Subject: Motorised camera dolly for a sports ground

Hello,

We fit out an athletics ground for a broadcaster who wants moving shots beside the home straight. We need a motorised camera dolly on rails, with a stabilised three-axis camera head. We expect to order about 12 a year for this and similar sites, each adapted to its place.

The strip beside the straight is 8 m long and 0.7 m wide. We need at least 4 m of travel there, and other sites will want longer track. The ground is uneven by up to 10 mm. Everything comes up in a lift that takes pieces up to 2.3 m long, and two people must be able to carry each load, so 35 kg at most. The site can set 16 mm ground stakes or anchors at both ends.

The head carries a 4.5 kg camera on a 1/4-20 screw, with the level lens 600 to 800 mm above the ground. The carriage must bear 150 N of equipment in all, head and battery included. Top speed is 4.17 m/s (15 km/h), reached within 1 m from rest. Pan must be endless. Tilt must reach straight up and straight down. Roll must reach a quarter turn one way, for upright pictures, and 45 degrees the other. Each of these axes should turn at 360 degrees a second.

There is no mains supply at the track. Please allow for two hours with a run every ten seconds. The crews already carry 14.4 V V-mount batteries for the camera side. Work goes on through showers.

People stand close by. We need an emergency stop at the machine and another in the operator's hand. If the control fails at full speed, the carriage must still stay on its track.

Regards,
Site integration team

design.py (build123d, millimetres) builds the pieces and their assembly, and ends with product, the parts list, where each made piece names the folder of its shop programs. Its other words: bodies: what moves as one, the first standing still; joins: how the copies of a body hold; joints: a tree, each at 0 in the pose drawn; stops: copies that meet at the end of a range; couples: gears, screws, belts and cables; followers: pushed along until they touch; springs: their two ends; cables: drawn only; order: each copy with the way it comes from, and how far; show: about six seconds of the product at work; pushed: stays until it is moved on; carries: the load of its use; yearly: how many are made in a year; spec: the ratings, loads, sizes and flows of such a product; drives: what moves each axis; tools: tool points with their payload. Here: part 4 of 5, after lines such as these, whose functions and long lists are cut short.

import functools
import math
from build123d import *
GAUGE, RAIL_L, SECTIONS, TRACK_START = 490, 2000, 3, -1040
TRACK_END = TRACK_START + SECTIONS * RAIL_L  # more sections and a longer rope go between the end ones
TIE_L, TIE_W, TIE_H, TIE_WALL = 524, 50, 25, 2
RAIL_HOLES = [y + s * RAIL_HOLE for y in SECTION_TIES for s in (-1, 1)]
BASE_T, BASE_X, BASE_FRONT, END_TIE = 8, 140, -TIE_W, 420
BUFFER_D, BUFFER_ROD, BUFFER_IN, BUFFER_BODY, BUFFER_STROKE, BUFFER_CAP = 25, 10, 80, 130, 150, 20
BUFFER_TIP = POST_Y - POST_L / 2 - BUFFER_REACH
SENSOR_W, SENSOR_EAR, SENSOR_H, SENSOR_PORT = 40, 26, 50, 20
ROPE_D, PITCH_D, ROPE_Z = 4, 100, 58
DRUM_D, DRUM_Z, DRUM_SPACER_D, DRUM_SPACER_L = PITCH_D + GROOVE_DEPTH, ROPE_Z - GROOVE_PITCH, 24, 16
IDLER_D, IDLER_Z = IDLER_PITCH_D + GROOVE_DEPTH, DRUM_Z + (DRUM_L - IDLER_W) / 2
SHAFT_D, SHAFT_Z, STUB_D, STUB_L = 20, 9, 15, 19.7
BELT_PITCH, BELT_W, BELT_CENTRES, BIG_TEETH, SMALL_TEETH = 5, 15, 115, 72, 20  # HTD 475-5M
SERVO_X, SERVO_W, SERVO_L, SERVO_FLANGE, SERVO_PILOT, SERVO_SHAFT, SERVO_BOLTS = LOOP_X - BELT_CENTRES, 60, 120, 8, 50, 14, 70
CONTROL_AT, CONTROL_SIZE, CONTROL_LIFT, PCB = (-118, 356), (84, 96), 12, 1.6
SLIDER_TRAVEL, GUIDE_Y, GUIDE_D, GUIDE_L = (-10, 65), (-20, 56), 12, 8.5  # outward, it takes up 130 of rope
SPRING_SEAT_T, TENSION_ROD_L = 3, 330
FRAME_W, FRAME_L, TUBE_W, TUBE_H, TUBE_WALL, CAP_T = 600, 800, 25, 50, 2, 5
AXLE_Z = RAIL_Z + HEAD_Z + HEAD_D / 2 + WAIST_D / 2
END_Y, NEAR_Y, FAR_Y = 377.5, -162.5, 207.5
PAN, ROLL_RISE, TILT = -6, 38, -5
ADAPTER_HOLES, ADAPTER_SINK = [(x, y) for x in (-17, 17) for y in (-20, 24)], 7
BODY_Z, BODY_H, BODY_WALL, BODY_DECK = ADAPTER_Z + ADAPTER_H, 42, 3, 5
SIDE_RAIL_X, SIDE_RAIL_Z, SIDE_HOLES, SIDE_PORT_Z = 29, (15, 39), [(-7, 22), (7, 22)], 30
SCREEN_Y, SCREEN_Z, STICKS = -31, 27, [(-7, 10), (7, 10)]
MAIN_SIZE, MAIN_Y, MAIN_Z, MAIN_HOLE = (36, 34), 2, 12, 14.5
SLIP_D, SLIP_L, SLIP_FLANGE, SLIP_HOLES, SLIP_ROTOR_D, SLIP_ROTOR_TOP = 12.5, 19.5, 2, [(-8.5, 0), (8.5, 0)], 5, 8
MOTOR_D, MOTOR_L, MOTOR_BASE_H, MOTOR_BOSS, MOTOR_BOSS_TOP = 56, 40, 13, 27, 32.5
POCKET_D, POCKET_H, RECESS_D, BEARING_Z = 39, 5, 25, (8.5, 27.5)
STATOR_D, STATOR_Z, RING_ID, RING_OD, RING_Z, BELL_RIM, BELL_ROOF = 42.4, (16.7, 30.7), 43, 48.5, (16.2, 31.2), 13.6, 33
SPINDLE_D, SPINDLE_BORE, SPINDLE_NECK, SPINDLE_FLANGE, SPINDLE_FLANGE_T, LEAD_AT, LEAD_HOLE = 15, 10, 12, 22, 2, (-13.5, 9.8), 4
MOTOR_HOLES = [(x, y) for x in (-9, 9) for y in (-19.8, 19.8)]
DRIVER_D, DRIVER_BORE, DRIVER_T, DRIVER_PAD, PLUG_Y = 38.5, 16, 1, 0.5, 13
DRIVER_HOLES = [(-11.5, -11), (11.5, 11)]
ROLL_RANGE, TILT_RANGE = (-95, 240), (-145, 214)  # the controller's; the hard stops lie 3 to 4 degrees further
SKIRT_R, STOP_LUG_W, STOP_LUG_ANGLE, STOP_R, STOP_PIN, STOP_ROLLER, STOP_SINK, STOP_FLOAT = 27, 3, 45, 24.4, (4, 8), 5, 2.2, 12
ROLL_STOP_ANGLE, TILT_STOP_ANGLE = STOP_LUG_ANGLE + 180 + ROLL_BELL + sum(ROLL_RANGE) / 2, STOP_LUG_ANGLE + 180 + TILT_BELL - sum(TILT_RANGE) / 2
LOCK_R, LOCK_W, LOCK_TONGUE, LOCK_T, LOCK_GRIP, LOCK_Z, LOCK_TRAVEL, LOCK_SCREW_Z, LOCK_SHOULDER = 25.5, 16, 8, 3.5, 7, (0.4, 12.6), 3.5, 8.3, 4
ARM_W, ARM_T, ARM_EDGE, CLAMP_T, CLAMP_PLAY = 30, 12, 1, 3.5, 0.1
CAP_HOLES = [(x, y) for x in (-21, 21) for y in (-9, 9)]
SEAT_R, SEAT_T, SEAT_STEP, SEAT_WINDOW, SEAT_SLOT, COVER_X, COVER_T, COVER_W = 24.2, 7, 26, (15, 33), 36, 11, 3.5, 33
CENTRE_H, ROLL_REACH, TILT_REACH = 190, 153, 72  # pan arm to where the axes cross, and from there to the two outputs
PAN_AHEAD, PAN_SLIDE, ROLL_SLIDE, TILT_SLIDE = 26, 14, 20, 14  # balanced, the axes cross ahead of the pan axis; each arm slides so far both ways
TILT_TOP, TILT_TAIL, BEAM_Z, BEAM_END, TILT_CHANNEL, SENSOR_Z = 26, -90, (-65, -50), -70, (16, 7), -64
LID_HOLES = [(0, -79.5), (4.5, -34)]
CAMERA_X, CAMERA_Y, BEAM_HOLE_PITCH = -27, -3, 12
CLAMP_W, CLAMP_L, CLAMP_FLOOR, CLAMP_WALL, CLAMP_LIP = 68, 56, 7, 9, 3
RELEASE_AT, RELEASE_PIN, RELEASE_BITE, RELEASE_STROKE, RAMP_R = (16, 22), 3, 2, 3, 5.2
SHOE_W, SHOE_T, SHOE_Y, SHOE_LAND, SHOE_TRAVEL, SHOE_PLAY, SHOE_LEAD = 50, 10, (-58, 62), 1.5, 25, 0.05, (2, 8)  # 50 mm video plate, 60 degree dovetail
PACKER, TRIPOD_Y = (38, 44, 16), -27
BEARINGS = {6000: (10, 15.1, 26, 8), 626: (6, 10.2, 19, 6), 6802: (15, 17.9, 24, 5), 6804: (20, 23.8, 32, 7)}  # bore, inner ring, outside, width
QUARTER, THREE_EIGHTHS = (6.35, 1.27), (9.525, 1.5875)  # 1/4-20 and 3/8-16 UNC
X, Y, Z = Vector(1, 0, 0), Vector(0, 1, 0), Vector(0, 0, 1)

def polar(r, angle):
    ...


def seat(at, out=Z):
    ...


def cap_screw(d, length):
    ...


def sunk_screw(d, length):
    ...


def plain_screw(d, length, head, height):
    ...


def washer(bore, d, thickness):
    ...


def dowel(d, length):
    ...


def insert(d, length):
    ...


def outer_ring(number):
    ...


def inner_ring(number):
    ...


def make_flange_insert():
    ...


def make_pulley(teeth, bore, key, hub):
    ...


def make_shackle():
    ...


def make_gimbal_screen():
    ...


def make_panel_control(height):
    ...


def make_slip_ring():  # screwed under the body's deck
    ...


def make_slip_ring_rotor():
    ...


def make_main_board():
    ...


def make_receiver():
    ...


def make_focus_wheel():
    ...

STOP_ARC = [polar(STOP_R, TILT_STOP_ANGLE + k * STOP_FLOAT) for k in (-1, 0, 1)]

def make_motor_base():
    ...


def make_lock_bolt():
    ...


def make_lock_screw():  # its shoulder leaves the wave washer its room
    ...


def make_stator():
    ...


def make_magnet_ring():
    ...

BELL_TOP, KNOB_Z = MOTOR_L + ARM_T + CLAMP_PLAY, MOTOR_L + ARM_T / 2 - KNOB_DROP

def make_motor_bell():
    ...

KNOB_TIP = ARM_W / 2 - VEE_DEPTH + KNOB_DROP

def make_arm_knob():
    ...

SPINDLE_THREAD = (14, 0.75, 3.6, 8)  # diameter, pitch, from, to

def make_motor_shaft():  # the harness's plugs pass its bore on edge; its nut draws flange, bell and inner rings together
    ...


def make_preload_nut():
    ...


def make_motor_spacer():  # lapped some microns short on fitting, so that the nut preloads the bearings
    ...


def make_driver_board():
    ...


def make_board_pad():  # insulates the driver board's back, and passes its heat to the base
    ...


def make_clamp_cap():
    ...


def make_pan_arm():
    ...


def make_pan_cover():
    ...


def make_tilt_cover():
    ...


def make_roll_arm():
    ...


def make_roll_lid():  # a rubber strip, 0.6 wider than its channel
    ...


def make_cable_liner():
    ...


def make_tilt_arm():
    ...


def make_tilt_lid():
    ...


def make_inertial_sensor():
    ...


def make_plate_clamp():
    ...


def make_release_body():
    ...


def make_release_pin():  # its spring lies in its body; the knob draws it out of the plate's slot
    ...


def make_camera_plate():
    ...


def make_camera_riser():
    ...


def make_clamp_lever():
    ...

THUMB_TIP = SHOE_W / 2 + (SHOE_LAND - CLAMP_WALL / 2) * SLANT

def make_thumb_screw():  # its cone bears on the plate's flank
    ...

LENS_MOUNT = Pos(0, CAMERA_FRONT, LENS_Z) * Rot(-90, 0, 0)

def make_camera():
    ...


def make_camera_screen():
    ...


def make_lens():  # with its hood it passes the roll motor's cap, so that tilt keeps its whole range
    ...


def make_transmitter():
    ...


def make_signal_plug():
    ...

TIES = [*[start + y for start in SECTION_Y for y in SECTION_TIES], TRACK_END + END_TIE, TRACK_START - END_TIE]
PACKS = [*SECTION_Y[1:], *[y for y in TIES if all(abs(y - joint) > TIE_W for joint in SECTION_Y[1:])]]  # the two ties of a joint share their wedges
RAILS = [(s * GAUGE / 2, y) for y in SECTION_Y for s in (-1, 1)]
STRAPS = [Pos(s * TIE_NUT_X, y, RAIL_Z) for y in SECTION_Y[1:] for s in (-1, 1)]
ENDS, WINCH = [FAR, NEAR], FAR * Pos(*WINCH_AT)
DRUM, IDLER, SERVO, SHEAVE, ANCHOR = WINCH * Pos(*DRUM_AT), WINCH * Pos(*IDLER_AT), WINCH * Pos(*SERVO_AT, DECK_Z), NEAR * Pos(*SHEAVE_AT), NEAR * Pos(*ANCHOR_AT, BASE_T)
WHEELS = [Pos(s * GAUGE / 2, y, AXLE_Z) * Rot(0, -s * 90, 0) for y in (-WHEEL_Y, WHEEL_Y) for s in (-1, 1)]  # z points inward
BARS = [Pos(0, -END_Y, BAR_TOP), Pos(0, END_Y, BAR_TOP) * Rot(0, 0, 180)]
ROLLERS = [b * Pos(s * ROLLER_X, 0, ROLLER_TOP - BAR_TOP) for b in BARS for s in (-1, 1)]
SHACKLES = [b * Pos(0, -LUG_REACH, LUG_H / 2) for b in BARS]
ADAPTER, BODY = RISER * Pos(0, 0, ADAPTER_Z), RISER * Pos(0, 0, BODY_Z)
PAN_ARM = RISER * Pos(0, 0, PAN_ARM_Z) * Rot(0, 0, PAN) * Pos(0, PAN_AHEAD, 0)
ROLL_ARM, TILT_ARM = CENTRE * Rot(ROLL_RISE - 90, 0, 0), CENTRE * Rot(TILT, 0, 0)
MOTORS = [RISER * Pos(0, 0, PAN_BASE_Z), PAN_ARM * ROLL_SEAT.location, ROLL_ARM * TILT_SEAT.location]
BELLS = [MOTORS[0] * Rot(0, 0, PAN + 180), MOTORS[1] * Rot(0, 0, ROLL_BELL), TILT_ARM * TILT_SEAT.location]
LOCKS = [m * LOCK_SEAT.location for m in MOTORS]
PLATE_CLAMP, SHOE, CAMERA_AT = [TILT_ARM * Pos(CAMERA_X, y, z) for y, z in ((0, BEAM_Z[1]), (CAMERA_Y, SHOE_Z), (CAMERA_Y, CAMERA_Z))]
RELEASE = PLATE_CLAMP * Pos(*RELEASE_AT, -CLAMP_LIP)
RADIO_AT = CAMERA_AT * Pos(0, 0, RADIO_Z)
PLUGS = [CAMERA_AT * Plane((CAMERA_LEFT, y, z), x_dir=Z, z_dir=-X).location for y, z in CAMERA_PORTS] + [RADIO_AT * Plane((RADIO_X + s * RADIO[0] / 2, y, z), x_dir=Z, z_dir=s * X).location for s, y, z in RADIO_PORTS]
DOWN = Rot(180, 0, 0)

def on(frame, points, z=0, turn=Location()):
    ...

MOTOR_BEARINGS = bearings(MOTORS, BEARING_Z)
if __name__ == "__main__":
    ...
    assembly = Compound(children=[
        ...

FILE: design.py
        *[BODY * seat((s * SIDE_RAIL_X, y, z), s * X) * insert(3, 5) for s in (-1, 1) for y, z in SIDE_HOLES],  # Rail insert
        *[q * cap_screw(4, 30) for q in on(ADAPTER, ADAPTER_HOLES, ADAPTER_SINK, DOWN)],  # Body screw
        BODY * Pos(0, SCREEN_Y + 3, SCREEN_Z) * make_gimbal_screen(),  # Gimbal screen-1
        BODY * seat((STICKS[0][0], SCREEN_Y, STICKS[0][1]), -Y) * make_panel_control(7),  # Joystick-1
        BODY * seat((STICKS[1][0], SCREEN_Y, STICKS[1][1]), -Y) * make_panel_control(4),  # Mode button-1
        BODY * Pos(0, MAIN_Y, MAIN_Z) * Rot(0, 180, 0) * make_main_board(),  # Main board-1
        *[BODY * Pos(x, MAIN_Y, MAIN_Z - PCB) * DOWN * plain_screw(2.2, 6.5, 4.2, 1.8) for x in (-MAIN_HOLE, MAIN_HOLE)],  # Main board screw
        BODY * Pos(-SIDE_RAIL_X, 0, 0) * make_receiver(),  # Receiver-1
        BODY * Pos(SIDE_RAIL_X, 0, 0) * make_focus_wheel(),  # Focus wheel-1
        *[BODY * seat((s * (SIDE_RAIL_X + 11.5), y, z), s * X) * cap_screw(3, 16) for s in (-1, 1) for y, z in SIDE_HOLES],  # Accessory screw
        MOTORS[0] * Pos(0, 0, -BODY_DECK) * make_slip_ring(),  # Slip ring-1
        *[q * plain_screw(2.2, 6.5, 4.2, 1.8) for q in on(MOTORS[0], SLIP_HOLES, -BODY_DECK - SLIP_FLANGE, DOWN)],  # Slip ring screw
        BELLS[0] * Pos(0, 0, -BODY_DECK) * make_slip_ring_rotor(),  # Slip ring rotor-1
        BELLS[0] * Pos(0, 0, SLIP_ROTOR_TOP - 6) * washer(SLIP_ROTOR_D - 0.2, SPINDLE_BORE + 0.2, 5),  # Rotor sleeve-1
        *[m * make_motor_base() for m in MOTORS],  # Motor base
        *[m * Pos(*LEAD_AT, POCKET_H) * washer(3, LEAD_HOLE, MOTOR_BASE_H - POCKET_H) for m in MOTORS],  # Lead sleeve
        *[q * washer(2.7, 6, 0.5) for q in on(MOTORS[0], MOTOR_HOLES, -BODY_DECK, DOWN)],  # Motor washer
        *[q * cap_screw(2.5, 12) for m, t in zip(MOTORS, (BODY_DECK + 0.5, SEAT_T, SEAT_T)) for q in on(m, MOTOR_HOLES, -t, DOWN)],  # Motor screw
        *[m * make_stator() for m in MOTORS],  # Stator
        *[b * outer_ring(6802) for b in MOTOR_BEARINGS],  # Motor bearing
        *[b * inner_ring(6802) for b in MOTOR_BEARINGS],  # Motor bearing ring
        *[m * Pos(0, 0, POCKET_H - DRIVER_PAD) * Rot(0, 180, 0) * make_driver_board() for m in MOTORS],  # Driver board
        *[q * cap_screw(2, 6) for m in MOTORS for q in on(m, DRIVER_HOLES, POCKET_H - DRIVER_PAD - DRIVER_T, DOWN)],  # Driver board screw
        *[m * Pos(0, 0, POCKET_H - DRIVER_PAD) * make_board_pad() for m in MOTORS],  # Board pad

        MOTORS[1] * Pos(*polar(STOP_R, ROLL_STOP_ANGLE), RING_Z[0] - 0.4 - STOP_PIN[1]) * dowel(*STOP_PIN),  # Stop pin-1
        MOTORS[2] * Pos(*STOP_ARC[1], MOTOR_BASE_H - STOP_SINK) * dowel(STOP_ROLLER, STOP_ROLLER),  # Stop roller-1
        *[q * make_lock_bolt() for q in LOCKS],  # Lock bolt
        *[q * Pos(0, LOCK_SCREW_Z, LOCK_T) * washer(4.3, 9, 0.5) for q in LOCKS],  # Lock washer
        *[q * Pos(0, LOCK_SCREW_Z, 0) * make_lock_screw() for q in LOCKS],  # Lock screw
        *[b * make_motor_bell() for b in BELLS],  # Motor bell
        *[b * make_magnet_ring() for b in BELLS],  # Magnet ring
        *[b * make_motor_shaft() for b in BELLS],  # Motor shaft
        *[b * Pos(0, 0, MOTOR_BOSS_TOP) * washer(15.1, 17.8, BELL_ROOF - MOTOR_BOSS_TOP) for b in BELLS],  # Shim
        *[b * Pos(0, 0, BEARING_Z[0] + BEARINGS[6802][3]) * make_motor_spacer() for b in BELLS],  # Motor spacer
        *[b * Pos(0, 0, BEARING_Z[0] - 3) * make_preload_nut() for b in BELLS],  # Preload nut
        *[b * Pos(0, 0, 1.1) * washer(SPINDLE_NECK, 15, 2.5) for b in BELLS],  # Encoder magnet
        *[b * Pos(0, 0, BELL_TOP) * make_clamp_cap() for b in BELLS],  # Clamp cap
        *[q * sunk_screw(3, 10) for b in BELLS for q in on(b, CAP_HOLES, BELL_TOP + CLAMP_T)],  # Clamp screw
        *[b * Plane((KNOB_TIP, 0, KNOB_Z), x_dir=Z, z_dir=X).location * make_arm_knob() for b in BELLS],  # Arm knob
        PAN_ARM * make_pan_arm(),  # Pan arm-1
        PAN_ARM * make_pan_cover(),  # Pan cover-1
        ROLL_ARM * make_roll_arm(),  # Roll arm-1
        ROLL_ARM * Pos(0, 0, -ROLL_REACH) * make_cable_liner(),  # Cable liner-1
        ROLL_ARM * make_roll_lid(),  # Roll lid-1
        MOTORS[2] * make_tilt_cover(),  # Tilt cover-1
        *[m * Pos(x, 0, -SEAT_T - 4) * DOWN * cap_screw(2, 10) for m in MOTORS[1:] for x in (-COVER_X, COVER_X)],  # Cover screw
        TILT_ARM * make_tilt_arm(),  # Tilt arm-1
        TILT_ARM * Pos(TILT_REACH - TILT_CHANNEL[1], 0, SENSOR_Z) * make_inertial_sensor(),  # Inertial sensor-1
        TILT_ARM * make_tilt_lid(),  # Tilt lid-1
        *[TILT_ARM * seat((TILT_REACH, y, z), X) * sunk_screw(2, 10) for y, z in LID_HOLES],  # Lid screw
        PLATE_CLAMP * make_plate_clamp(),  # Plate clamp-1
        TILT_ARM * Pos(CAMERA_X, 0, BEAM_Z[0]) * Rot(0, 180, 0) * make_clamp_lever(),  # Clamp lever-1
        RELEASE * make_release_body(),  # Release body-1
        RELEASE * make_release_pin(),  # Release pin-1
        PLATE_CLAMP * seat((-THUMB_TIP, 0, CLAMP_FLOOR + CLAMP_WALL / 2), -X) * make_thumb_screw(),  # Thumb screw-1
        SHOE * make_camera_plate(),  # Camera plate-1
        SHOE * Pos(0, TRIPOD_Y, SHOE_T) * make_camera_riser(),  # Camera riser-1
        SHOE * Pos(0, TRIPOD_Y, 5.5) * DOWN * plain_screw(QUARTER[0], 25.4, 10, 5),  # Camera screw-1
        CAMERA_AT * make_camera(),  # Camera-1
        CAMERA_AT * make_camera_screen(),  # Camera screen-1
        CAMERA_AT * LENS_MOUNT * make_lens(),  # Lens-1
        RADIO_AT * make_transmitter(),  # Transmitter-1
        *[q * make_signal_plug() for q in PLUGS],  # Signal plug
    ])


# ================================================================ product
def n(name, *numbers):
    return [f"{name}-{k}" for k in numbers or (1,)]


def every(name, count, first=1):
    return n(name, *range(first, first + count))


def share(name, k, count):
    """The k-th set of count copies."""
    return every(name, count, (k - 1) * count + 1)


def place(frame, *point):
    return (frame * Pos(*point)).position


def way(frame, *direction):
    return place(frame, *direction) - frame.position


def put(side, travel, *copies):
    return {"put": [c for some in copies for c in ([some] if isinstance(some, str) else some)], "from": tuple(side), "travel": travel}


def first(copy):
    return {"put": [copy]}


def group(name, *steps):
    return {"group": name, "steps": list(steps)}


def made(material, finish, *names, **more):
    return {name: {"folder": name.lower().replace(" ", "_"), "material": material, "finish": finish, **more} for name in names}


def unit(name, finish, material, grams, threads=None, **more):
    return {"bought": name, "finish": finish, "material": material, "grams": grams, **({"threads": threads} if threads else {}), **more}


def thread(male, d, pitch, start, end):
    return [{"male": male, "d": d, "pitch": pitch, "from": [0, 0, start], "to": [0, 0, end]}]


def threads_of(part):
    return [{"male": False, "d": h["thread"][0], "pitch": h["thread"][1], "from": h["at"], "to": tuple(Vector(h["at"]) + Vector(h["along"]) * h["thread"][2])} for h in part.holes if h["thread"]]


ALU, PROFILE, STAINLESS, ACETAL = "aluminium 6061-T6", "aluminium 6063-T6", "stainless steel 303", "acetal (POM)"
ALU_SHEET, RUBBER, STEEL = "aluminium 5052-H32", "rubber EPDM", "alloy steel 42CrMo4"
BLACK, PLASTIC = "#1c1d20 anodised aluminium", "black plastic"
SERVO_NAME = "brushless servo motor 60 mm 48 V 400 W 1.27 N m 3000 rpm with 17-bit encoder"
FRAMELESS = "frameless gimbal motor 48 x 14, 18 slots 20 poles, 14.4 V 4.8 ohm, 0.35 N m at 1.05 A, 1 N m at 3 A"
BRAKE_NAME, UNIT_NAME, RING_NAME = "spring-applied brake 12 N m 48 V 25 W", "sealed flange bearing unit UFL004", "flanged capsule slip ring 12.5 mm, 12 ways 2 A"
PLUNGER_NAME, SWITCH_NAME = "spring index plunger M6, 3 mm pin, 3 to 8 N", "bistable magnetic reed switch 40 x 40, 15 mm, to 18 m/s, 250 V 1 A"
CAMERA_NAME, CLIP_NAME, SHACKLE_NAME = "mirrorless camera with zoom lens", "screw-gate carabiner 24 kN", "D-shackle 8 mm with screw pin"
LEAD_CODES = {"Near": "A, 4 pins", "Home": "B, 5 pins", "Far": "D, 4 pins", "Pendant": "T, 4 pins"}  # crossed leads could disable an overtravel stop, so no lead fits another's socket

# A bought unit of several materials is listed under its main one
PIECES = {
    **made(PROFILE, "aluminium", "Rail", "Cross tie", "Side beam", "End member", "Cross member", "Middle member", "Near support", "Far support"),
    **made(ALU, "aluminium", "Rail spigot", "Winch base", "Return base", "Buffer post", "Winch pillar", "Winch deck", "Brake plate", "Drum", "Drum spacer", "Tension block", "Anchor block", "Sheave",
           "Sheave guard", "Joint strap", "Switch plate", "Base rib", "Idler", "Idler sleeve", "Spring seat", "Strike block", "Support plate", "Plate boss", "Bar post", "Wheel flange", "Retainer bar", "Riser base", "Lower disc", "Riser post", "Upper disc"),
    **made(ALU, BLACK, "Tow lug", "Mounting plate", "Battery arm", "Gimbal adapter", "Motor base", "Motor bell", "Clamp cap", "Lock bolt", "Pan arm", "Roll arm", "Tilt arm", "Plate clamp", "Camera plate", "Camera riser"),
    **made(STAINLESS, "stainless steel", "Drum shaft", "Idler axle", "Sheave post", "Sheave spacer", "Inner spacer", "Outer spacer", "Wheel axle", "Axle standoff", "Roller spacer", "Motor spacer"),
    **made(STEEL, "blackened steel", "Motor shaft"),
    **made("spring steel", "zinc steel", "Tension spring"),
    **made("silicone", "grey rubber", "Board pad"),
    **made(ALU_SHEET, "dark grey paint", "Winch hood", "Front panel", "Rear panel"),
    **made("PA12", PLASTIC, "Gimbal body", "Pan cover", "Tilt cover", "Cable liner", "Tilt lid"),
    **made(ACETAL, PLASTIC, "Wheel tread"),
    **made(ACETAL, "white plastic", "Roller"),
    **made("plywood", "plywood", "Packing board"),
    **made(RUBBER, "black rubber", "Roll lid"),
    **made("foam", "#3a3a3e rubber", "Side pad", "End pad"),
    **made("FR4", "green plastic", "Control board", "Main board", "Driver board"),
    **{name: {"bought": size, "finish": "stainless steel"} for name, size in {
        "Rail screw": "ISO4762 M5x8", "Base screw": "ISO4762 M6x20", "Buffer post screw": "ISO4762 M8x45", "Switch screw": "ISO4762 M5x16", "Pillar screw": "ISO4762 M8x25",
        "Flange screw": "ISO4762 M8x20", "Flange set screw": "ISO4026 M4x6", "Drum pulley screw": "ISO4026 M4x10", "Motor pulley screw": "ISO4026 M4x5",
        "Servo washer": "ISO7089 M5", "Servo screw": "ISO4017 M5x25", "Servo nut": "ISO7040 M5", "Clinch nut": "CLINCH M4",
        "Strap screw": "ISO4762 M6x20", "Switch plate screw": "ISO4762 M6x20", "Rib screw": "ISO4762 M6x30", "Keeper screw": "ISO4762 M6x90", "Hub screw": "ISO4762 M5x12", "Tension nut": "DIN315 M8",
        "Brake plate screw": "ISO4762 M5x55", "Brake screw": "ISO4762 M5x50", "Unit screw": "ISO4762 M4x10", "Control board screw": "ISO4762 M3x20",
        "Hood screw": "ISO7380 M4x8", "Aerial nut": "ISO4035 M6", "Tension block screw": "ISO4762 M6x20", "Anchor screw": "ISO4762 M6x20",
        "Tension screw": f"ROD M8x{TENSION_ROD_L}", "Sheave post screw": "ISO4762 M8x20", "Sheave screw": "ISO4762 M6x20", "Axle washer": "ISO7089 M6", "Axle screw": "ISO4762 M6x16",
        "Long axle screw": "ISO4762 M6x35", "Bar screw": "ISO4762 M8x20", "Roller screw": "ISO4762 M6x45",
        "Roller nut": "ISO7040 M6", "Lug screw": "ISO4762 M6x16", "Plate screw": "ISO10642 M10x30", "Riser foot screw": "ISO4762 M6x25", "Lower disc screw": "ISO4762 M6x20",
        "Post screw": "ISO4762 M6x25", "Upper disc screw": "ISO10642 M6x25", "V plate screw": "ISO4762 M4x16", "Adapter dowel": "ISO2338 4x12",
        "Body screw": "ISO4762 M4x30", "Motor washer": "ISO7089 M2.5", "Main board screw": "TAPPING 2.2x6.5", "Motor screw": "ISO4762 M2.5x12",
        "Driver board screw": "ISO4762 M2x6", "Slip ring screw": "TAPPING 2.2x6.5", "Stop pin": "ISO2338 4x8", "Lock washer": "DIN137 M4", "Magnet screw": "ISO10642 M3x10"}.items()},
    **{name: {"bought": size, "finish": "blackened steel"} for name, size in {"Accessory screw": "ISO4762 M3x16", "Clamp screw": "ISO10642 M3x10", "Cover screw": "ISO4762 M2x10", "Lid screw": "ISO10642 M2x10"}.items()},
    **{f"{name} bearing{part}": {"bought": f"BEARING {number}"} for name, number in (("Sheave", 6000), ("Wheel", 6000), ("Roller", 626), ("Motor", 6802), ("Idler", 6804)) for part in ("", " ring")},
    "Body insert": {"bought": "INSERT M4x6"}, "Rail insert": {"bought": "INSERT M3x5"},
    "Rivet nut": unit("flush-head blind rivet nut M6, grip 1-3", "stainless steel", "stainless steel 304", 3.5, thread(False, 6, 1, -4, -13), set=True),
    "Levelling wedge": unit("levelling wedge 240 x 76 x 15", "#1a6fc4 plastic", "PP", 110),
    "Buffer": unit("hydraulic shock absorber M25x1.5, 150 mm stroke, 350 J", "blackened steel", "steel C45", 780, thread(True, BUFFER_D, 1.5, 0, -BUFFER_IN)),
    **{f"{lead} switch": unit(f"{SWITCH_NAME}, with M12 connector code {LEAD_CODES[lead]}", "#e07820 plastic", "PBT-GF30", 130, [{"male": True, "d": 12, "pitch": 1, "from": [0, SENSOR_W / 2 + 12, SENSOR_PORT], "to": [0, SENSOR_W / 2, SENSOR_PORT]}])
       for lead in ("Near", "Home", "Far")},
    "Switch magnet": unit("potted actuating magnet 20 x 6 for reed switches", PLASTIC, "PA6", 7),
    "Pendant": unit("pendant with latching emergency stop switch and reset button, 60 V 3 A, on 10 m of lead", "#e0c020 plastic", "PC", 220),
    "Flange housing": unit(UNIT_NAME, "zinc", "zinc", 130), "Flange insert": unit(UNIT_NAME, "steel", "bearing steel 100Cr6", 70, threads_of(make_flange_insert())),
    "Drum key": unit("parallel key DIN 6885 6x6x28", "steel", "steel C45", 8), "Pulley key": unit("parallel key DIN 6885 6x6x22", "steel", "steel C45", 6), "Brake key": unit("parallel key DIN 6885 5x5x14", "steel", "steel C45", 3),
    "Drum pulley": unit("timing pulley HTD 72-5M-15", "aluminium", ALU, 520, threads_of(make_pulley(BIG_TEETH, SHAFT_D, 6, 10))),
    "Motor pulley": unit("timing pulley HTD 20-5M-15", "aluminium", ALU, 30, threads_of(make_pulley(SMALL_TEETH, SERVO_SHAFT, 5, 0))),
    "Belt": unit("timing belt HTD 475-5M-15", "black rubber", "rubber CR", 28),
    "Servo motor": unit(SERVO_NAME, "black paint", ALU, 1250), "Servo shaft": unit(SERVO_NAME, "steel", "steel C45", 130),
    "Brake": unit(BRAKE_NAME, "zinc steel", "mild steel S235", 1200), "Brake rotor": unit(BRAKE_NAME, "steel", "steel C45", 130),
    "Servo plug": unit("keyed servo motor plug, 60 V 35 A", PLASTIC, "PA6", 8), "Hub washer": unit("end washer 5.3 x 20 x 2", "stainless steel", "stainless steel 304", 4.6),
    "Rope keeper": unit("spacer 6.4 x 12 x 80", "aluminium", ALU, 17), "Guide bush": unit("spacer 6.4 x 12 x 8.5", "stainless steel", STAINLESS, 5),
    "Tension block washer": unit("large washer 6.4 x 18 x 1.6", "stainless steel", "stainless steel 304", 2.8),
    "Brake spacer": unit("spacer 5.3 x 10 x 40", "aluminium", ALU, 6), "Board spacer": unit("nylon spacer 3.2 x 6 x 12", "white plastic", "PA6", 0.3),
    "Winch battery": unit("lithium battery pack 48 V 10 Ah 30 A with BMS protection and thermistor", PLASTIC, "ABS", 3000),
    "Servo driver": unit("servo driver 48 V 15 A, 35 A peak, CAN, with its own logic supply and two speed-monitor contacts", "dark grey paint", ALU, 400),
    "Contactor": unit("DC contactor 50 A, 48 V 3 W coil", PLASTIC, "PBT-GF30", 140),
    "Fuse holder": unit("fuse holder with 30 A 58 V fuse", PLASTIC, "PBT-GF30", 40),
    "Braking resistor": unit("aluminium-clad braking resistor 10 ohm 100 W", "brass", ALU, 110),
    **{f"{lead} socket": unit(f"keyed panel connector M12 code {code}, 60 V 4 A", "nickel", "zinc", 10, thread(True, 12, 1, 0, -10) + thread(True, 12, 1, 12, 2)) for lead, code in LEAD_CODES.items()},
    "Lead socket nut": unit("panel nut M12x1", "nickel", "brass C360", 2, thread(False, 12, 1, 0, 3)),
    **{f"{lead} plug": unit(f"keyed moulded plug M12 code {code}, 60 V 4 A", PLASTIC, "PA6", 12, thread(False, 12, 1, -8, 0)) for lead, code in LEAD_CODES.items()},
    "Charge socket": unit("two-pin charging socket GX16, 125 V 5 A", "nickel", "zinc", 12, thread(True, 16, 1, 0, -8)),
    "Socket nut": unit("panel nut M16x1", "nickel", "brass C360", 2, thread(False, 16, 1, 0, 3)),
    "Lead sleeve": unit("nylon sleeve 3 x 4 x 8", "white plastic", "PA6", 0.04),
    "Wheel shim": unit("precision shim ring 10 x 14 x 0.5", "steel", "stainless spring steel 301", 0.3),
    "Stop button": unit("latching emergency stop switch 22 mm, normally closed, 60 V 3 A", "#c0281e plastic", "PA6", 45, thread(True, 22, 1.5, 0, -14)),
    "Main switch": unit("rotary battery switch 22 mm, 60 V 50 A", PLASTIC, "PA6", 60, thread(True, 22, 1.5, 0, -14)),
    "Panel nut": unit("panel nut M22x1.5", PLASTIC, "PA6", 2, thread(False, 22, 1.5, 0, 5)),
    "Winch aerial": unit("2.4 GHz bulkhead antenna", PLASTIC, "ABS", 12, thread(True, 6, 1, 0, -10)),
    "Sheave washer": unit("thick washer 6.4 x 14 x 3", "stainless steel", "stainless steel 304", 3),
    "End cap": unit("tube end plug 50 x 25", PLASTIC, "LDPE", 10),
    "Shackle": unit(SHACKLE_NAME, "blackened steel", "stainless steel 316", 55, threads_of(make_shackle())),
    "Shackle pin": unit(SHACKLE_NAME, "stainless steel", "stainless steel 316", 15, thread(True, 6, 1, -21, -29.4)),
    "Carabiner": unit(CLIP_NAME, BLACK, "aluminium 7075-T6", 40), "Carabiner gate": unit(CLIP_NAME, "#c0281e paint", "aluminium 7075-T6", 18),
    "Side tie": unit("cable tie 4.8 x 250", PLASTIC, "PA6", 1.5, flexible=True), "End tie": unit("cable tie 4.8 x 300", PLASTIC, "PA6", 2, flexible=True),
    "Tommy screw": unit("tommy screw M6x24", "stainless steel", STAINLESS, 36, thread(True, 6, 1, 0, -24)),
    "V plate": unit("V-mount battery plate with D-tap socket", PLASTIC, "PC-ABS", 140),
    "Battery": unit("V-mount lithium battery 14.4 V 98 Wh 10 A with BMS protection and thermistor", "#222428 plastic", "PC-ABS", 780),
    "Battery plug": unit("D-tap plug 14.4 V 10 A", PLASTIC, "PA6", 8), "Supply plug": unit("DC plug 5.5 x 2.5, 10 A", PLASTIC, "PVC", 5),
    "Supply socket": unit("DC panel socket 5.5 x 2.5, 10 A", "steel", "brass C360", 4, thread(True, 8, 1, 0, -8)),
    "Power switch": unit("latching push switch 12 mm, 24 V 10 A", "steel", STAINLESS, 9, thread(True, 12, 1, 0, -8)),
    "Adapter screw": unit("socket cap screw 3/8-16 UNC x 7/8", "stainless steel", "stainless steel 304", 22, thread(True, *THREE_EIGHTHS, 0, -22)),
    "Camera screw": unit("camera screw 1/4-20 UNC x 1", "stainless steel", "stainless steel 304", 8, thread(True, *QUARTER, 0, -25.4)),
    "Gimbal screen": unit("1.1 inch colour display 3.3 V 0.1 W", "#28323c plastic", "glass", 4),
    "Joystick": unit("five-way joystick switch 8 mm", "dark grey plastic", "PA6", 2), "Mode button": unit("push button switch 8 mm", "dark grey plastic", "PA6", 2),
    "Receiver": unit("2.4 GHz control receiver for a NATO rail, 14.4 V 1 W", PLASTIC, ALU, 60), "Focus wheel": unit("focus wheel encoder for a NATO rail, 14.4 V 0.3 W", BLACK, ALU, 85),
    "Slip ring": unit(RING_NAME, PLASTIC, "PA6", 7), "Slip ring rotor": unit(RING_NAME, "brass", "PA6", 1),
    "Rotor sleeve": unit("soft silicone sleeve 5 x 10 x 5", "grey rubber", "silicone", 0.4),
    "Preload nut": unit("slotted ring nut M14x0.75, 20 x 3", "stainless steel", STAINLESS, 3.4, thread(False, *SPINDLE_THREAD[:2], 0, 3)),
    "Stop roller": unit("bearing roller DIN 5402 5x5", "steel", "bearing steel 100Cr6", 0.8),
    "Lock screw": unit("shoulder screw M3, 4 x 4", "blackened steel", STAINLESS, 1.5, thread(True, 3, 0.5, 0, -4)),
    "Arm knob": unit("wing screw M5x17, cone point", BLACK, STAINLESS, 9, thread(True, 5, 0.8, 2.5, 17)),
    "Release body": unit(PLUNGER_NAME, "stainless steel", STAINLESS, 3, thread(True, 6, 1, 0, CLAMP_LIP + CLAMP_FLOOR - 1)), "Release pin": unit(PLUNGER_NAME, PLASTIC, STAINLESS, 3),
    "Stator": unit(FRAMELESS, "copper", "electrical steel M270-35A", 98), "Magnet ring": unit(FRAMELESS, "steel", "mild steel S235", 45),
    "Shim": unit("precision shim ring 15 x 18 x 0.5", "steel", "spring steel", 0.3),
    "Encoder magnet": unit("diametric ring magnet 15 x 12 x 2.5", "nickel", "mild steel S235", 1.2),
    "Inertial sensor": unit("six-axis IMU sensor module, 5-20 V 0.2 W", "green plastic", "FR4", 2),
    "Clamp lever": unit("clamp lever M5x21", PLASTIC, "zinc", 26, thread(True, 5, 0.8, 0, -21)),
    "Thumb screw": unit("knurled thumb screw M5x15, cone point", "#34343a plastic", "PA6", 10, thread(True, 5, 0.8, 1.5, 15)),
    "Camera": unit(CAMERA_NAME, PLASTIC, "PC", 500, threads_of(make_camera())), "Camera screen": unit(CAMERA_NAME, "#6f86a3 plastic", "glass", 10), "Lens": unit(CAMERA_NAME, PLASTIC, "PC", 420),
    "Transmitter": unit("wireless video transmitter 5-20 V 3.5 W with shoe clamp", "#2c2e32 plastic", "PC", 126),
    "Signal plug": unit("moulded USB-C or micro HDMI plug", PLASTIC, "PVC", 4),
}


def rotor(k):
    return [f"{name}-{k}" for name in ("Motor bell", "Magnet ring", "Motor shaft", "Shim", "Motor spacer", "Preload nut", "Encoder magnet", "Clamp cap", "Arm knob")] + share("Motor bearing ring", k, 2) + share("Clamp screw", k, 4)


def stator(k):
    return [f"{name}-{k}" for name in ("Motor base", "Stator", "Driver board", "Board pad", "Lead sleeve", "Lock screw", "Lock washer")] + share("Motor bearing", k, 2) + share("Motor screw", k, 4) + share("Driver board screw", k, 2)


def copies(counts):
    return [c for name, count in counts.items() for c in every(name, count)]


GIMBAL_AXES = ("pan", "roll", "tilt")
BODIES = {
    "track": every("Rail", len(RAILS)),
    "carriage": stator(1) + copies({
        "Side beam": 2, "End member": 2, "Strike block": 2, "Cross member": 2, "Middle member": 2, "Near support": 1, "Far support": 2, "Support plate": 1, "Plate boss": 4, "Bar post": 4, "End cap": 4,
        "Wheel bearing ring": 8, "Inner spacer": 4, "Wheel shim": 8, "Outer spacer": 8, "Wheel axle": 4, "Axle standoff": 1, "Axle washer": 8, "Axle screw": 7, "Long axle screw": 1,
        "Retainer bar": 2, "Bar screw": 4, "Switch magnet": 1, "Magnet screw": 1, "Roller bearing ring": 8, "Roller spacer": 8, "Roller screw": 4, "Roller nut": 4, "Tow lug": 2, "Lug screw": 4,
        "Side pad": 1, "Side tie": 2, "End pad": 1, "End tie": 2, "Mounting plate": 1, "Plate screw": 4, "Riser base": 1,
        "Riser foot screw": 4, "Lower disc": 1, "Lower disc screw": 3, "Riser post": 3, "Post screw": 3, "Upper disc": 1, "Upper disc screw": 3, "Battery arm": 1, "Tommy screw": 1,
        "V plate": 1, "V plate screw": 2, "Battery": 1, "Battery plug": 1, "Gimbal adapter": 1, "Adapter dowel": 1, "Adapter screw": 1, "Supply socket": 1, "Supply plug": 1, "Power switch": 1,
        "Gimbal body": 1, "Body insert": 4, "Rail insert": 4, "Body screw": 4, "Gimbal screen": 1, "Joystick": 1, "Mode button": 1, "Main board": 1, "Main board screw": 2, "Receiver": 1, "Focus wheel": 1,
        "Accessory screw": 4, "Slip ring": 1, "Slip ring screw": 2, "Motor washer": 4}),
    **{f"wheel {k}": n("Wheel tread", k) + share("Wheel flange", k, 2) + share("Wheel bearing", k, 2) for k in (1, 2, 3, 4)},
    **{f"roller {k}": n("Roller", k) + share("Roller bearing", k, 2) for k in (1, 2, 3, 4)},
    **{f"clip {k}": [f"{name}-{k}" for name in ("Shackle", "Shackle pin", "Carabiner", "Carabiner gate")] for k in (1, 2)},
    "drum": copies({"Drum shaft": 1, "Drum": 1, "Drum key": 1, "Pulley key": 1, "Brake key": 1, "Drum spacer": 3, "Flange insert": 2, "Flange set screw": 2, "Drum pulley": 1, "Drum pulley screw": 1, "Brake rotor": 1,
                    "Hub washer": 1, "Hub screw": 1}),
    "idler": ["Idler-1", *every("Idler bearing", 2)],
    "servo rotor": ["Servo shaft-1", "Motor pulley-1", "Motor pulley screw-1"],
    "tensioner": ["Spring seat-2", *copies({"Tension block": 1, "Guide bush": 2, "Tension block washer": 2, "Tension block screw": 2, "Tension screw": 1, "Tension nut": 1, "Sheave post": 1, "Sheave post screw": 1,
                                            "Sheave bearing ring": 2, "Sheave spacer": 1, "Sheave washer": 1, "Sheave guard": 1, "Sheave screw": 1})],
    "sheave": ["Sheave-1", *every("Sheave bearing", 2)],
    "pan bell": rotor(1) + ["Slip ring rotor-1", "Rotor sleeve-1"],
    "pan arm": stator(2) + ["Stop pin-1", "Pan arm-1", "Pan cover-1"] + share("Cover screw", 1, 2),
    "roll bell": rotor(2),
    "roll arm": stator(3) + ["Roll arm-1", "Cable liner-1", "Roll lid-1", "Tilt cover-1"] + share("Cover screw", 2, 2),
    "tilt bell": rotor(3),
    "tilt arm": ["Tilt arm-1", "Inertial sensor-1", "Tilt lid-1", *every("Lid screw", 2), "Plate clamp-1", "Clamp lever-1", "Release body-1", "Thumb screw-1"],
    **{f"{axis} lock": [f"Lock bolt-{k}"] for k, axis in enumerate(GIMBAL_AXES, 1)},
    "tilt stop": ["Stop roller-1"],
    "release": ["Release pin-1"],
    "camera": ["Camera plate-1", "Camera riser-1", "Camera screw-1", "Camera-1", "Camera screen-1", "Lens-1", "Transmitter-1", *every("Signal plug", 5)],
}

CROSS_MEMBERS = every("End member", 2) + every("Cross member", 2) + every("Middle member", 2)
JOINS = [
    *[[f"Levelling wedge-{k}", f"Packing board-{k}", "rests"] for k in range(1, 2 * len(PACKS) + 1)],
    *[[wedge, f"Cross tie-{t}", "rests"] for k, pack in enumerate(PACKS, 1) for t, tie in enumerate(TIES, 1) if abs(tie - pack) < TIE_W for wedge in share("Levelling wedge", k, 2)],
    *[[nut_, f"Cross tie-{k}", "stake"] for k in range(1, len(TIES) + 1) for nut_ in share("Rivet nut", k, 2)],
    *[[f"Rail spigot-{k}", f"Rail-{k}", "glue"] for k in range(1, len(RAILS) - 1)],
    *[[f"Clinch nut-{k}", "Front panel-1" if k < 3 else "Rear panel-1", "press"] for k in (1, 2, 3, 4)],
    *[[f"Strike block-{k}", f"End member-{k}", "glue"] for k in (1, 2)],
    *[[f"{wheel} bearing-{k}", f"{wheel}-1", "press"] for wheel in ("Sheave", "Idler") for k in (1, 2)],
    ["Tension screw-1", "Tension block-1", "glue"],  # a stud, set with high-strength threadlocker
    *[[f"Servo plug-{k}", "Servo motor-1", "press"] for k in (1, 2)],
    *[[member, beam, "weld"] for member in CROSS_MEMBERS for beam in every("Side beam", 2)],  # TIG fillets
    *[[support, f"{member}-{k}", "weld"] for support, k in (("Support plate-1", 1), ("Near support-1", 1), ("Far support-1", 2), ("Far support-2", 2)) for member in ("End member", "Cross member")],
    *[[f"Plate boss-{k}", f"Middle member-{2 - k % 2}", "weld"] for k in (1, 2, 3, 4)],
    *[[f"Bar post-{k}", f"End member-{(k + 1) // 2}", "weld"] for k in (1, 2, 3, 4)],
    *[[f"End cap-{k}", f"Side beam-{beam}", "press"] for k, beam in zip((1, 2, 3, 4), (1, 2, 2, 1))],
    *[join for k in range(1, 9) for join in ([f"Wheel flange-{k}", f"Wheel tread-{(k + 1) // 2}", "press"], [f"Wheel bearing-{k}", f"Wheel flange-{k}", "press"], [f"Roller bearing-{k}", f"Roller-{(k + 1) // 2}", "press"])],
    *[[f"Carabiner-{k}", f"Shackle-{k}", "linked"] for k in (1, 2)],
    *[[f"Side tie-{k}", other, "tie"] for k in (1, 2) for other in ("Side pad-1", "Side beam-1")],
    *[[f"End tie-{k}", other, "tie"] for k in (1, 2) for other in ("End pad-1", "End member-2")],
    ["Battery arm-1", "Riser post-2", "clamp"], ["Battery-1", "V plate-1", "snap"], ["Adapter dowel-1", "Upper disc-1", "press"],
    ["Battery plug-1", "V plate-1", "press"], ["Supply plug-1", "Supply socket-1", "press"],  # plugs are held by their contact springs, and pull out by hand
    *[[f"Signal plug-{k}", "Camera-1" if k < 3 else "Transmitter-1", "press"] for k in range(1, 6)],
    *[[insert_, "Gimbal body-1", "press"] for insert_ in every("Body insert", 4) + every("Rail insert", 4)],  # knurled, and melted in
    *[[part, "Gimbal body-1", "glue"] for part in ("Gimbal screen-1", "Joystick-1", "Mode button-1")],
    *[["Rotor sleeve-1", other, "press"] for other in ("Slip ring rotor-1", "Motor shaft-1")],  # the soft sleeve turns the rotor and lets it float
    ["Stop pin-1", "Motor base-2", "press"],
    *[join for k in (1, 2, 3) for join in ([f"Stator-{k}", f"Motor base-{k}", "glue"], [f"Magnet ring-{k}", f"Motor bell-{k}", "glue"], [f"Motor shaft-{k}", f"Motor bell-{k}", "press"], [f"Encoder magnet-{k}", f"Motor shaft-{k}", "glue"])],
    *[[f"Motor bearing-{k}", f"Motor base-{(k + 1) // 2}", "press"] for k in range(1, 7)],
    *[[f"Lead sleeve-{k}", f"Motor base-{k}", "glue"] for k in (1, 2, 3)],
    ["Cable liner-1", "Roll arm-1", "glue"], ["Roll lid-1", "Roll arm-1", "press"], ["Inertial sensor-1", "Tilt arm-1", "glue"],
    ["Transmitter-1", "Camera-1", "clamp"], ["Camera screen-1", "Camera-1", "glue"],
]

BUMPER_Y = END_Y + TUBE_W / 2
TRAVEL = (TRACK_START - BUFFER_TIP + BUMPER_Y, TRACK_END + BUFFER_TIP - BUMPER_Y)  # to where a buffer is met; it gives its stroke more
DEGREES_A_MM = 360 / (math.pi * PITCH_D)


def hinge(name, on_, moves, frame, axis=None, **more):
    return {"name": name, "type": "hinge", "on": on_, "moves": moves, "at": tuple(frame.position), "axis": tuple(axis or way(frame, 0, 0, 1)), **more}


def slide(name, on_, frame, axis, span, moves=None, **more):
    return {"name": name, "type": "slide", "on": on_, "moves": moves or name, "at": tuple(frame.position), "axis": tuple(way(frame, *axis)), "range": span, **more}


MOTOR_BODIES, ARM_SLIDES, LEVEL = ("carriage", "pan arm", "roll arm"), (PAN_SLIDE, ROLL_SLIDE, TILT_SLIDE), (-PAN, 0, -TILT)
JOINTS = [
    {"name": "travel", "type": "slide", "on": "track", "moves": "carriage", "at": (0, 0, AXLE_Z), "axis": tuple(Y), "range": TRAVEL},
    *[hinge(f"wheel {k}", "carriage", f"wheel {k}", w, X) for k, w in enumerate(WHEELS, 1)],
    *[hinge(f"roller {k}", "carriage", f"roller {k}", r) for k, r in enumerate(ROLLERS, 1)],
    *[hinge(f"clip {k}", "carriage", f"clip {k}", s, X, slack=True) for k, s in enumerate(SHACKLES, 1)],
    hinge("drum", "track", "drum", DRUM * Pos(0, 0, DRUM_Z)),
    hinge("servo rotor", "track", "servo rotor", SERVO),
    hinge("idler", "track", "idler", IDLER * Pos(0, 0, IDLER_Z)),
    slide("tensioner", "track", SHEAVE * Pos(0, sum(GUIDE_Y) / 2, BASE_T), Y, SLIDER_TRAVEL, holds_by="load"),  # the rope holds it against its spring
    hinge("sheave", "tensioner", "sheave", SHEAVE * Pos(0, 0, ROPE_Z)),
    hinge("pan", "carriage", "pan bell", MOTORS[0] * Pos(0, 0, MOTOR_L / 2)),
    hinge("roll", "pan arm", "roll bell", MOTORS[1] * Pos(0, 0, MOTOR_L / 2), range=ROLL_RANGE),
    hinge("tilt", "roll arm", "tilt bell", MOTORS[2] * Pos(0, 0, MOTOR_L / 2), way(TILT_ARM, 1, 0, 0), range=tuple(end - TILT for end in TILT_RANGE)),
    hinge("tilt stop", "roll arm", "tilt stop", MOTORS[2] * Pos(0, 0, MOTOR_BASE_H), range=(-STOP_FLOAT, STOP_FLOAT), holds_by="load"),  # the bell's lug moves it
    *[slide(f"{axis} balance", f"{axis} bell", bell * Pos(0, 0, KNOB_Z), Y, (-reach, reach), f"{axis} arm", holds_by=[f"Arm knob-{k}", f"{axis.title()} arm-1"])
      for k, (axis, bell, reach) in enumerate(zip(GIMBAL_AXES, BELLS, ARM_SLIDES), 1)],
    *[slide(f"{axis} lock", body, lock * Pos(0, LOCK_SCREW_Z, 0), Y, (0, LOCK_TRAVEL), holds_by=[f"Lock washer-{k}", f"Lock bolt-{k}"], after={axis: level})
      for k, (axis, body, lock, level) in enumerate(zip(GIMBAL_AXES, MOTOR_BODIES, LOCKS, LEVEL), 1)],
    slide("release", "tilt arm", RELEASE, -Z, (0, RELEASE_STROKE), holds_by=["Release body-1", "Release pin-1"]),
    {"name": "balance", "type": "slide", "on": "tilt arm", "moves": "camera", "at": tuple(SHOE.position), "axis": tuple(way(SHOE, 0, 1, 0)), "range": (-SHOE_TRAVEL, SHOE_TRAVEL), "holds_by": ["Thumb screw-1", "Camera plate-1"]},
]


def motor_steps(k):
    a, (low, high) = way(MOTORS[k - 1], 0, 0, 1), (2 * k - 1, 2 * k)
    return [
        group(f"bell {k}", first(f"Motor bell-{k}"), put(-a, 20, f"Magnet ring-{k}"), put(a, 55, f"Motor shaft-{k}"), put(-a, 40, f"Shim-{k}")),
        group(f"motor {k}", first(f"Motor base-{k}"), put(a, 25, f"Lead sleeve-{k}"), put(a, 25, f"Stator-{k}"), put(a, 15, f"Motor bearing-{high}", f"Motor bearing ring-{high}"), put(-a, 35, f"Motor spacer-{k}"),
              put(-a, 20, f"Motor bearing-{low}", f"Motor bearing ring-{low}"), *[put(a, 25, stop) for stop in ([], ["Stop pin-1"], ["Stop roller-1"])[k - 1]], put(a, 40, f"@bell {k}"), put(-a, 15, f"Preload nut-{k}"),
              put(-a, 10, f"Encoder magnet-{k}"), put(-a, 10, f"Board pad-{k}"), put(-a, 10, f"Driver board-{k}"), put(-a, 15, share("Driver board screw", k, 2)),
              *[put(way(LOCKS[k - 1], *Z), 15, f"Lock {part}-{k}") for part in ("bolt", "washer", "screw")])]


def section_steps(k):
    """A track section, built on the bench."""
    spigots = [put(Y, 70, share("Rail spigot", k, 2))] if k < SECTIONS else []
    return group(f"section {k}", {"put": share("Cross tie", k, 3)}, put(Z, 20, share("Rivet nut", k, 6)), put(Z, 20, share("Rail", k, 2)), put(-Z, 40, share("Rail screw", k, 2 * len(RAIL_HOLES))), *spigots)


def end_steps(k, base):
    """A base with its outer tie, rib and buffer."""
    tie = 3 * SECTIONS + k
    return [first(f"Cross tie-{tie}"), put(Z, 20, share("Rivet nut", tie, 2)), put(Z, 20, base), put(Z, 25, share("Base screw", 2 * k, 2)), put(Z, 20, f"Buffer post-{k}"), put(-Z, 30, f"Base rib-{k}"),
            put(-Z, 50, share("Buffer post screw", k, 4), share("Rib screw", k, 2)), put(way(ENDS[k - 1], *-Y), 90, f"Buffer-{k}")]


def wheel_steps(k):
    a, (out, inn) = way(WHEELS[k - 1], 0, 0, 1), (2 * k - 1, 2 * k)
    return group(f"wheel {k}", first(f"Wheel tread-{k}"), put(-a, 30, f"Wheel flange-{out}"), put(a, 30, f"Wheel flange-{inn}"), put(-a, 15, f"Wheel bearing-{out}", f"Wheel bearing ring-{out}"),
                 put(a, 50, f"Inner spacer-{k}"), put(a, 15, f"Wheel bearing-{inn}", f"Wheel bearing ring-{inn}"), put(a, 65, f"Wheel axle-{k}"),
                 put(-a, 10, f"Wheel shim-{out}"), put(a, 10, f"Wheel shim-{inn}"), put(-a, 10, f"Outer spacer-{out}"), put(a, 10, f"Outer spacer-{inn}"))


def roller_steps(k):
    top, low = 2 * k - 1, 2 * k
    return group(f"roller {k}", first(f"Roller-{k}"), put(Z, 12, f"Roller bearing-{top}", f"Roller bearing ring-{top}"), put(-Z, 25, f"Roller spacer-{low}"), put(-Z, 15, f"Roller bearing-{low}", f"Roller bearing ring-{low}"),
                 put(-Z, 55, f"Roller screw-{k}"), put(Z, 30, f"Roller spacer-{top}"))


def bar_steps(k):
    bar_, (a, b) = BARS[k - 1], (2 * k - 1, 2 * k)
    return [
        group(f"clip {k}", first(f"Carabiner-{k}"), {"put": [f"Shackle-{k}"], "path": [tuple(way(bar_, 0, -36, 0)), tuple(way(bar_, 0, -12, -60))]}, put(X, 30, f"Carabiner gate-{k}")),
        group(f"bar {k}", first(f"Retainer bar-{k}"), put(-Z, 35, f"@roller {a}"), put(-Z, 35, f"@roller {b}"), put(Z, 15, share("Roller nut", k, 2)), put(Z, 15, f"Tow lug-{k}"), put(-Z, 25, share("Lug screw", k, 2)),
              put(way(bar_, 0, -1, 0), 30, f"@clip {k}"), put(way(bar_, -1, 0, 0), 40, f"Shackle pin-{k}"))]


def clamp_steps(k, arm):
    a = way(MOTORS[k - 1], 0, 0, 1)
    return [put(a, 20, f"@{arm}"), put(a, 10, f"Clamp cap-{k}"), put(a, 15, share("Clamp screw", k, 4)), put(way(BELLS[k - 1], *X), 20, f"Arm knob-{k}")]


ROLL_AXIS, TILT_AXIS, CAMERA_UP, LENS_AXIS = way(MOTORS[1], 0, 0, 1), way(MOTORS[2], 0, 0, 1), way(TILT_ARM, 0, 0, 1), way(TILT_ARM, 0, 1, 0)
# Each harness passes its hollow shaft with its plugs on as the arm goes on, and is plugged before the covers close; the rope is reeved before hood and guard; neither is a step here
# The belt is looped on with the motor slid in. On site every screw goes in from above, and the two bases are staked down.
ORDER = [
    *[step for k in (1, 2, 3) for step in motor_steps(k)], *[wheel_steps(k) for k in (1, 2, 3, 4)], *[roller_steps(k) for k in (1, 2, 3, 4)], *bar_steps(1), *bar_steps(2),
    group("adapter", first("Gimbal adapter-1"), put(-X, 20, "Supply socket-1", "Power switch-1")),
    group("top disc", first("Upper disc-1"), put(Z, 15, "Adapter dowel-1"), put(-Z, 20, every("Riser post", 3)), put(Z, 30, every("Upper disc screw", 3))),
    group("battery holder", first("Battery arm-1"), put(-X, 20, "V plate-1"), put(-X, 30, every("V plate screw", 2)), put(-Y, 30, "Tommy screw-1")),
    group("head", first("Gimbal body-1"), put(-Z, 10, every("Body insert", 4)), put(-X, 10, n("Rail insert", 1, 2)), put(X, 10, n("Rail insert", 3, 4)),
          put(-Z, 60, "Slip ring-1", "Slip ring rotor-1"), put(-Z, 55, every("Slip ring screw", 2)), put(Z, 15, "Rotor sleeve-1"), put(Z, 20, "@motor 1"),
          put(-Z, 55, every("Motor washer", 4)), put(-Z, 65, share("Motor screw", 1, 4)),
          put(-Y, 15, "Gimbal screen-1", "Joystick-1", "Mode button-1"), put(-Z, 20, "Main board-1"), put(-Z, 25, every("Main board screw", 2)),
          put(-Z, 20, "@adapter"), put(-Z, 40, every("Body screw", 4)), put(-Z, 20, "@top disc"), put(-Z, 110, "Adapter screw-1"), put(-Z, 40, "@battery holder"), put(-Z, 20, "Lower disc-1"),
          put(-Z, 35, every("Post screw", 3)), put(-Z, 20, "Riser base-1"), put(-Z, 70, every("Lower disc screw", 3)), put(-Z, 20, "Mounting plate-1"), put(-Z, 30, every("Riser foot screw", 4)),
          put(-X, 20, "Receiver-1"), put(-X, 30, n("Accessory screw", 1, 2)), put(X, 20, "Focus wheel-1"), put(X, 45, n("Accessory screw", 3, 4))),
    group("pan arm", first("Pan arm-1"), put(ROLL_AXIS, 20, "@motor 2"), put(-ROLL_AXIS, 20, share("Motor screw", 2, 4))),
    group("roll arm", first("Roll arm-1"), put(TILT_AXIS, 20, "@motor 3"), put(-TILT_AXIS, 20, share("Motor screw", 3, 4)), put(-ROLL_AXIS, 10, "Cable liner-1")),

    group("camera", first("Camera-1"), put(-LENS_AXIS, 10, "Camera screen-1"), {**put(LENS_AXIS, 15, "Lens-1"), "turn": {"at": tuple((CAMERA_AT * LENS_MOUNT).position), "axis": tuple(LENS_AXIS), "angle": 60}},
          put(-LENS_AXIS, 30, "Transmitter-1"), put(-CAMERA_UP, 15, "Camera riser-1"), put(-CAMERA_UP, 15, "Camera plate-1"),
          put(-CAMERA_UP, 35, "Camera screw-1"), put(TILT_AXIS, 15, every("Signal plug", 4)), put(-TILT_AXIS, 15, "Signal plug-5")),
    group("tilt arm", first("Tilt arm-1"), put(-TILT_AXIS, 15, "Inertial sensor-1"), put(CAMERA_UP, 15, "Plate clamp-1"), put(-CAMERA_UP, 30, "Release body-1", "Release pin-1"), put(-CAMERA_UP, 30, "Clamp lever-1")),
    *[group(f"end member {k}", first(f"End member-{k}"), put(X, 320, f"Strike block-{k}")) for k in (1, 2)],
    group("frame", first("Side beam-1"), put(X, 30, "@end member 1"), put(X, 30, "@end member 2"), put(X, 30, CROSS_MEMBERS[2:]),
          put(X, 30, "Side beam-2"), put(Z, 60, "Support plate-1", "Near support-1", every("Far support", 2)), put(Z, 15, every("Plate boss", 4)), put(-Z, 15, every("Bar post", 4))),
    group("carriage", first("@frame"), put(-Y, 20, n("End cap", 1, 2)), put(Y, 20, n("End cap", 3, 4)), *[put(Z, 100, f"@wheel {k}") for k in (1, 2, 3, 4)], put(Z, 60, "Axle standoff-1"),
          put(-X, 30, n("Axle washer", 1, 3, 5, 7)), put(X, 30, n("Axle washer", 2, 4, 6, 8)), put(-X, 45, n("Axle screw", 1, 3, 5, 7)), put(X, 45, n("Axle screw", 2, 4, 6), "Long axle screw-1"),
          put(-Z, 30, "@bar 1"), put(-Z, 30, "@bar 2"), put(-Z, 30, every("Bar screw", 4), "Switch magnet-1"), put(-Z, 20, "Magnet screw-1"),
          put(-X, 20, "Side pad-1"), put(Y, 20, "End pad-1"), {"put": every("Side tie", 2) + every("End tie", 2), "in_place": "tied"},
          put(Z, 30, "@head"), put(Z, 40, every("Plate screw", 4)),
          *clamp_steps(1, "pan arm"), *clamp_steps(2, "roll arm"), *clamp_steps(3, "tilt arm"),
          put(-TILT_AXIS, 10, "Tilt lid-1"), put(-TILT_AXIS, 15, every("Lid screw", 2)), put(way(ROLL_ARM, 0, -1, 0), 10, "Roll lid-1"), put(-TILT_AXIS, 25, "Tilt cover-1"), put(-TILT_AXIS, 20, share("Cover screw", 2, 2)),
          put(-ROLL_AXIS, 30, "Pan cover-1"), put(-ROLL_AXIS, 20, share("Cover screw", 1, 2)),
          {**put(LENS_AXIS, 110, "@camera"), "aside": {"Release pin-1": tuple(CAMERA_UP * -RELEASE_STROKE)}}, put(TILT_AXIS, 20, "Thumb screw-1"),
          put(Z, 80, "Battery-1"), put(X, 12, "Battery plug-1"), put(-X, 15, "Supply plug-1")),
    group("drum", first("Drum shaft-1"), put(X, 10, "Drum key-1"), put(-Z, 90, "Drum-1"), put(-Z, 50, "Drum spacer-1"), put(Z, 150, "Drum spacer-2"), put(Z, 130, "Drum spacer-3")),
    group("idler", first("Idler-1"), put(-Z, 15, "Idler bearing-1", "Idler bearing ring-1"), put(Z, 30, "Drum spacer-4"), put(Z, 15, "Idler bearing-2", "Idler bearing ring-2"), put(-Z, 100, "Idler axle-1"), put(Z, 70, "Idler sleeve-1")),
    group("deck", first("Winch deck-1"), put(-Z, 20, "Flange housing-2", "Flange insert-2"), put(-Z, 25, n("Flange screw", 3, 4)), put(-Z, 40, "Servo motor-1", "Servo shaft-1"),
          put(Z, 10, every("Servo washer", 4)), put(Z, 30, every("Servo screw", 4)), put(-Z, 15, every("Servo nut", 4))),
    group("front panel", first("Front panel-1"), put(-Z, 10, n("Clinch nut", 1, 2)), put(-Y, 15, "Near socket-1", "Home socket-1", "Far socket-1"), put(Y, 15, every("Lead socket nut", 3))),
    group("rear panel", first("Rear panel-1"), put(-Z, 10, n("Clinch nut", 3, 4)), put(Y, 50, "Stop button-1", "Main switch-1", "Charge socket-1", "Winch aerial-1", "Pendant socket-1"),
          put(-Y, 45, every("Panel nut", 2), "Socket nut-1", "Aerial nut-1", "Lead socket nut-4")),
    group("winch", *end_steps(1, "Winch base-1"), put(Z, 20, every("Winch pillar", 4), "@idler"), put(-Z, 30, every("Pillar screw", 5)),
          put(Z, 20, "Flange housing-1", "Flange insert-1"), put(Z, 25, n("Flange screw", 1, 2)),
          put(Z, 20, "Winch battery-1", "Servo driver-1", "Contactor-1", "Fuse holder-1", "Braking resistor-1", every("Board spacer", 4), every("Rope keeper", 2)),
          put(Z, 20, every("Unit screw", 10)), put(Z, 95, every("Keeper screw", 2)),
          put(Z, 10, "Control board-1"), put(Z, 25, every("Control board screw", 4)), put(Z, 40, "@drum"), put(Z, 110, "@deck"), put(Z, 30, every("Pillar screw", 5, 6)), put(X, 10, "Pulley key-1", "Brake key-1"),
          put(X, 15, every("Flange set screw", 2)),
          put(Z, 75, "Drum pulley-1", "Motor pulley-1"), put(Y, 15, "Drum pulley screw-1", "Motor pulley screw-1"), {"put": ["Belt-1"], "in_place": "wound"}, put(Z, 20, every("Brake spacer", 3)), put(Z, 40, "Brake plate-1"),
          put(Z, 60, every("Brake plate screw", 3)), put(Z, 30, "Brake-1", "Brake rotor-1"), put(Z, 25, "Hub washer-1"), put(Z, 35, "Hub screw-1"), put(Z, 55, every("Brake screw", 3)), put(Y, 15, every("Servo plug", 2)),
          put(Z, 270, "@front panel"), put(Y, 60, "@rear panel"), put(Z, 270, "Winch hood-1"), put(Z, 15, every("Hood screw", 12))),
    group("sheave", first("Sheave-1"), put(-Z, 15, "Sheave bearing-1", "Sheave bearing ring-1"), put(Z, 20, "Sheave spacer-1"), put(Z, 15, "Sheave bearing-2", "Sheave bearing ring-2")),
    group("slider", first("Tension block-1"), put(Z, 10, "Sheave post-1"), put(-Z, 35, "Sheave post screw-1")),
    group("return unit", *end_steps(2, "Return base-1"), put(Z, 20, "@slider", "Anchor block-1"), put(-Z, 30, every("Anchor screw", 4), every("Guide bush", 2)), put(-Z, 30, every("Tension block washer", 2)),
          put(-Z, 30, every("Tension block screw", 2)), put(-Y, 130, "Tension screw-1"), *[put(-Y, 220, part) for part in ("Spring seat-1", "Tension spring-1", "Spring seat-2", "Tension nut-1")],
          put(Z, 30, "@sheave"), put(Z, 10, "Sheave washer-1"), put(Z, 30, "Sheave guard-1"), put(Z, 25, "Sheave screw-1")),
    *[section_steps(k) for k in range(1, SECTIONS + 1)],
    {"put": every("Packing board", 2 * len(PACKS))}, put(Z, 20, every("Levelling wedge", 2 * len(PACKS))), put(Z, 20, "@section 1"), *[put(Y, 70, f"@section {k}") for k in range(2, SECTIONS + 1)],
    put(Z, 20, every("Joint strap", len(STRAPS)), every("Switch plate", 2)), put(Z, 25, every("Strap screw", 2 * len(STRAPS)), every("Switch plate screw", 4)),
    put(-Y, FRAME_L - TRACK_START, "@carriage"), put(Z, 20, "Near switch-1", "Home switch-1", "Far switch-1"), put(Z, 25, every("Switch screw", 6)),
    put(Z, 100, "@winch"), put(Z, 100, "@return unit"), put(Z, 25, n("Base screw", 1, 2, 5, 6)),
    put(-Y, 15, "Near plug-1", "Home plug-1", "Far plug-1"), put(Y, 15, "Pendant plug-1"), put(-X, 15, "Near plug-2", "Home plug-2", "Far plug-2"), put(Z, 20, "Pendant-1"),
]


def run(body, frame, *points):
    return [(body, place(frame, *p)) for p in points]
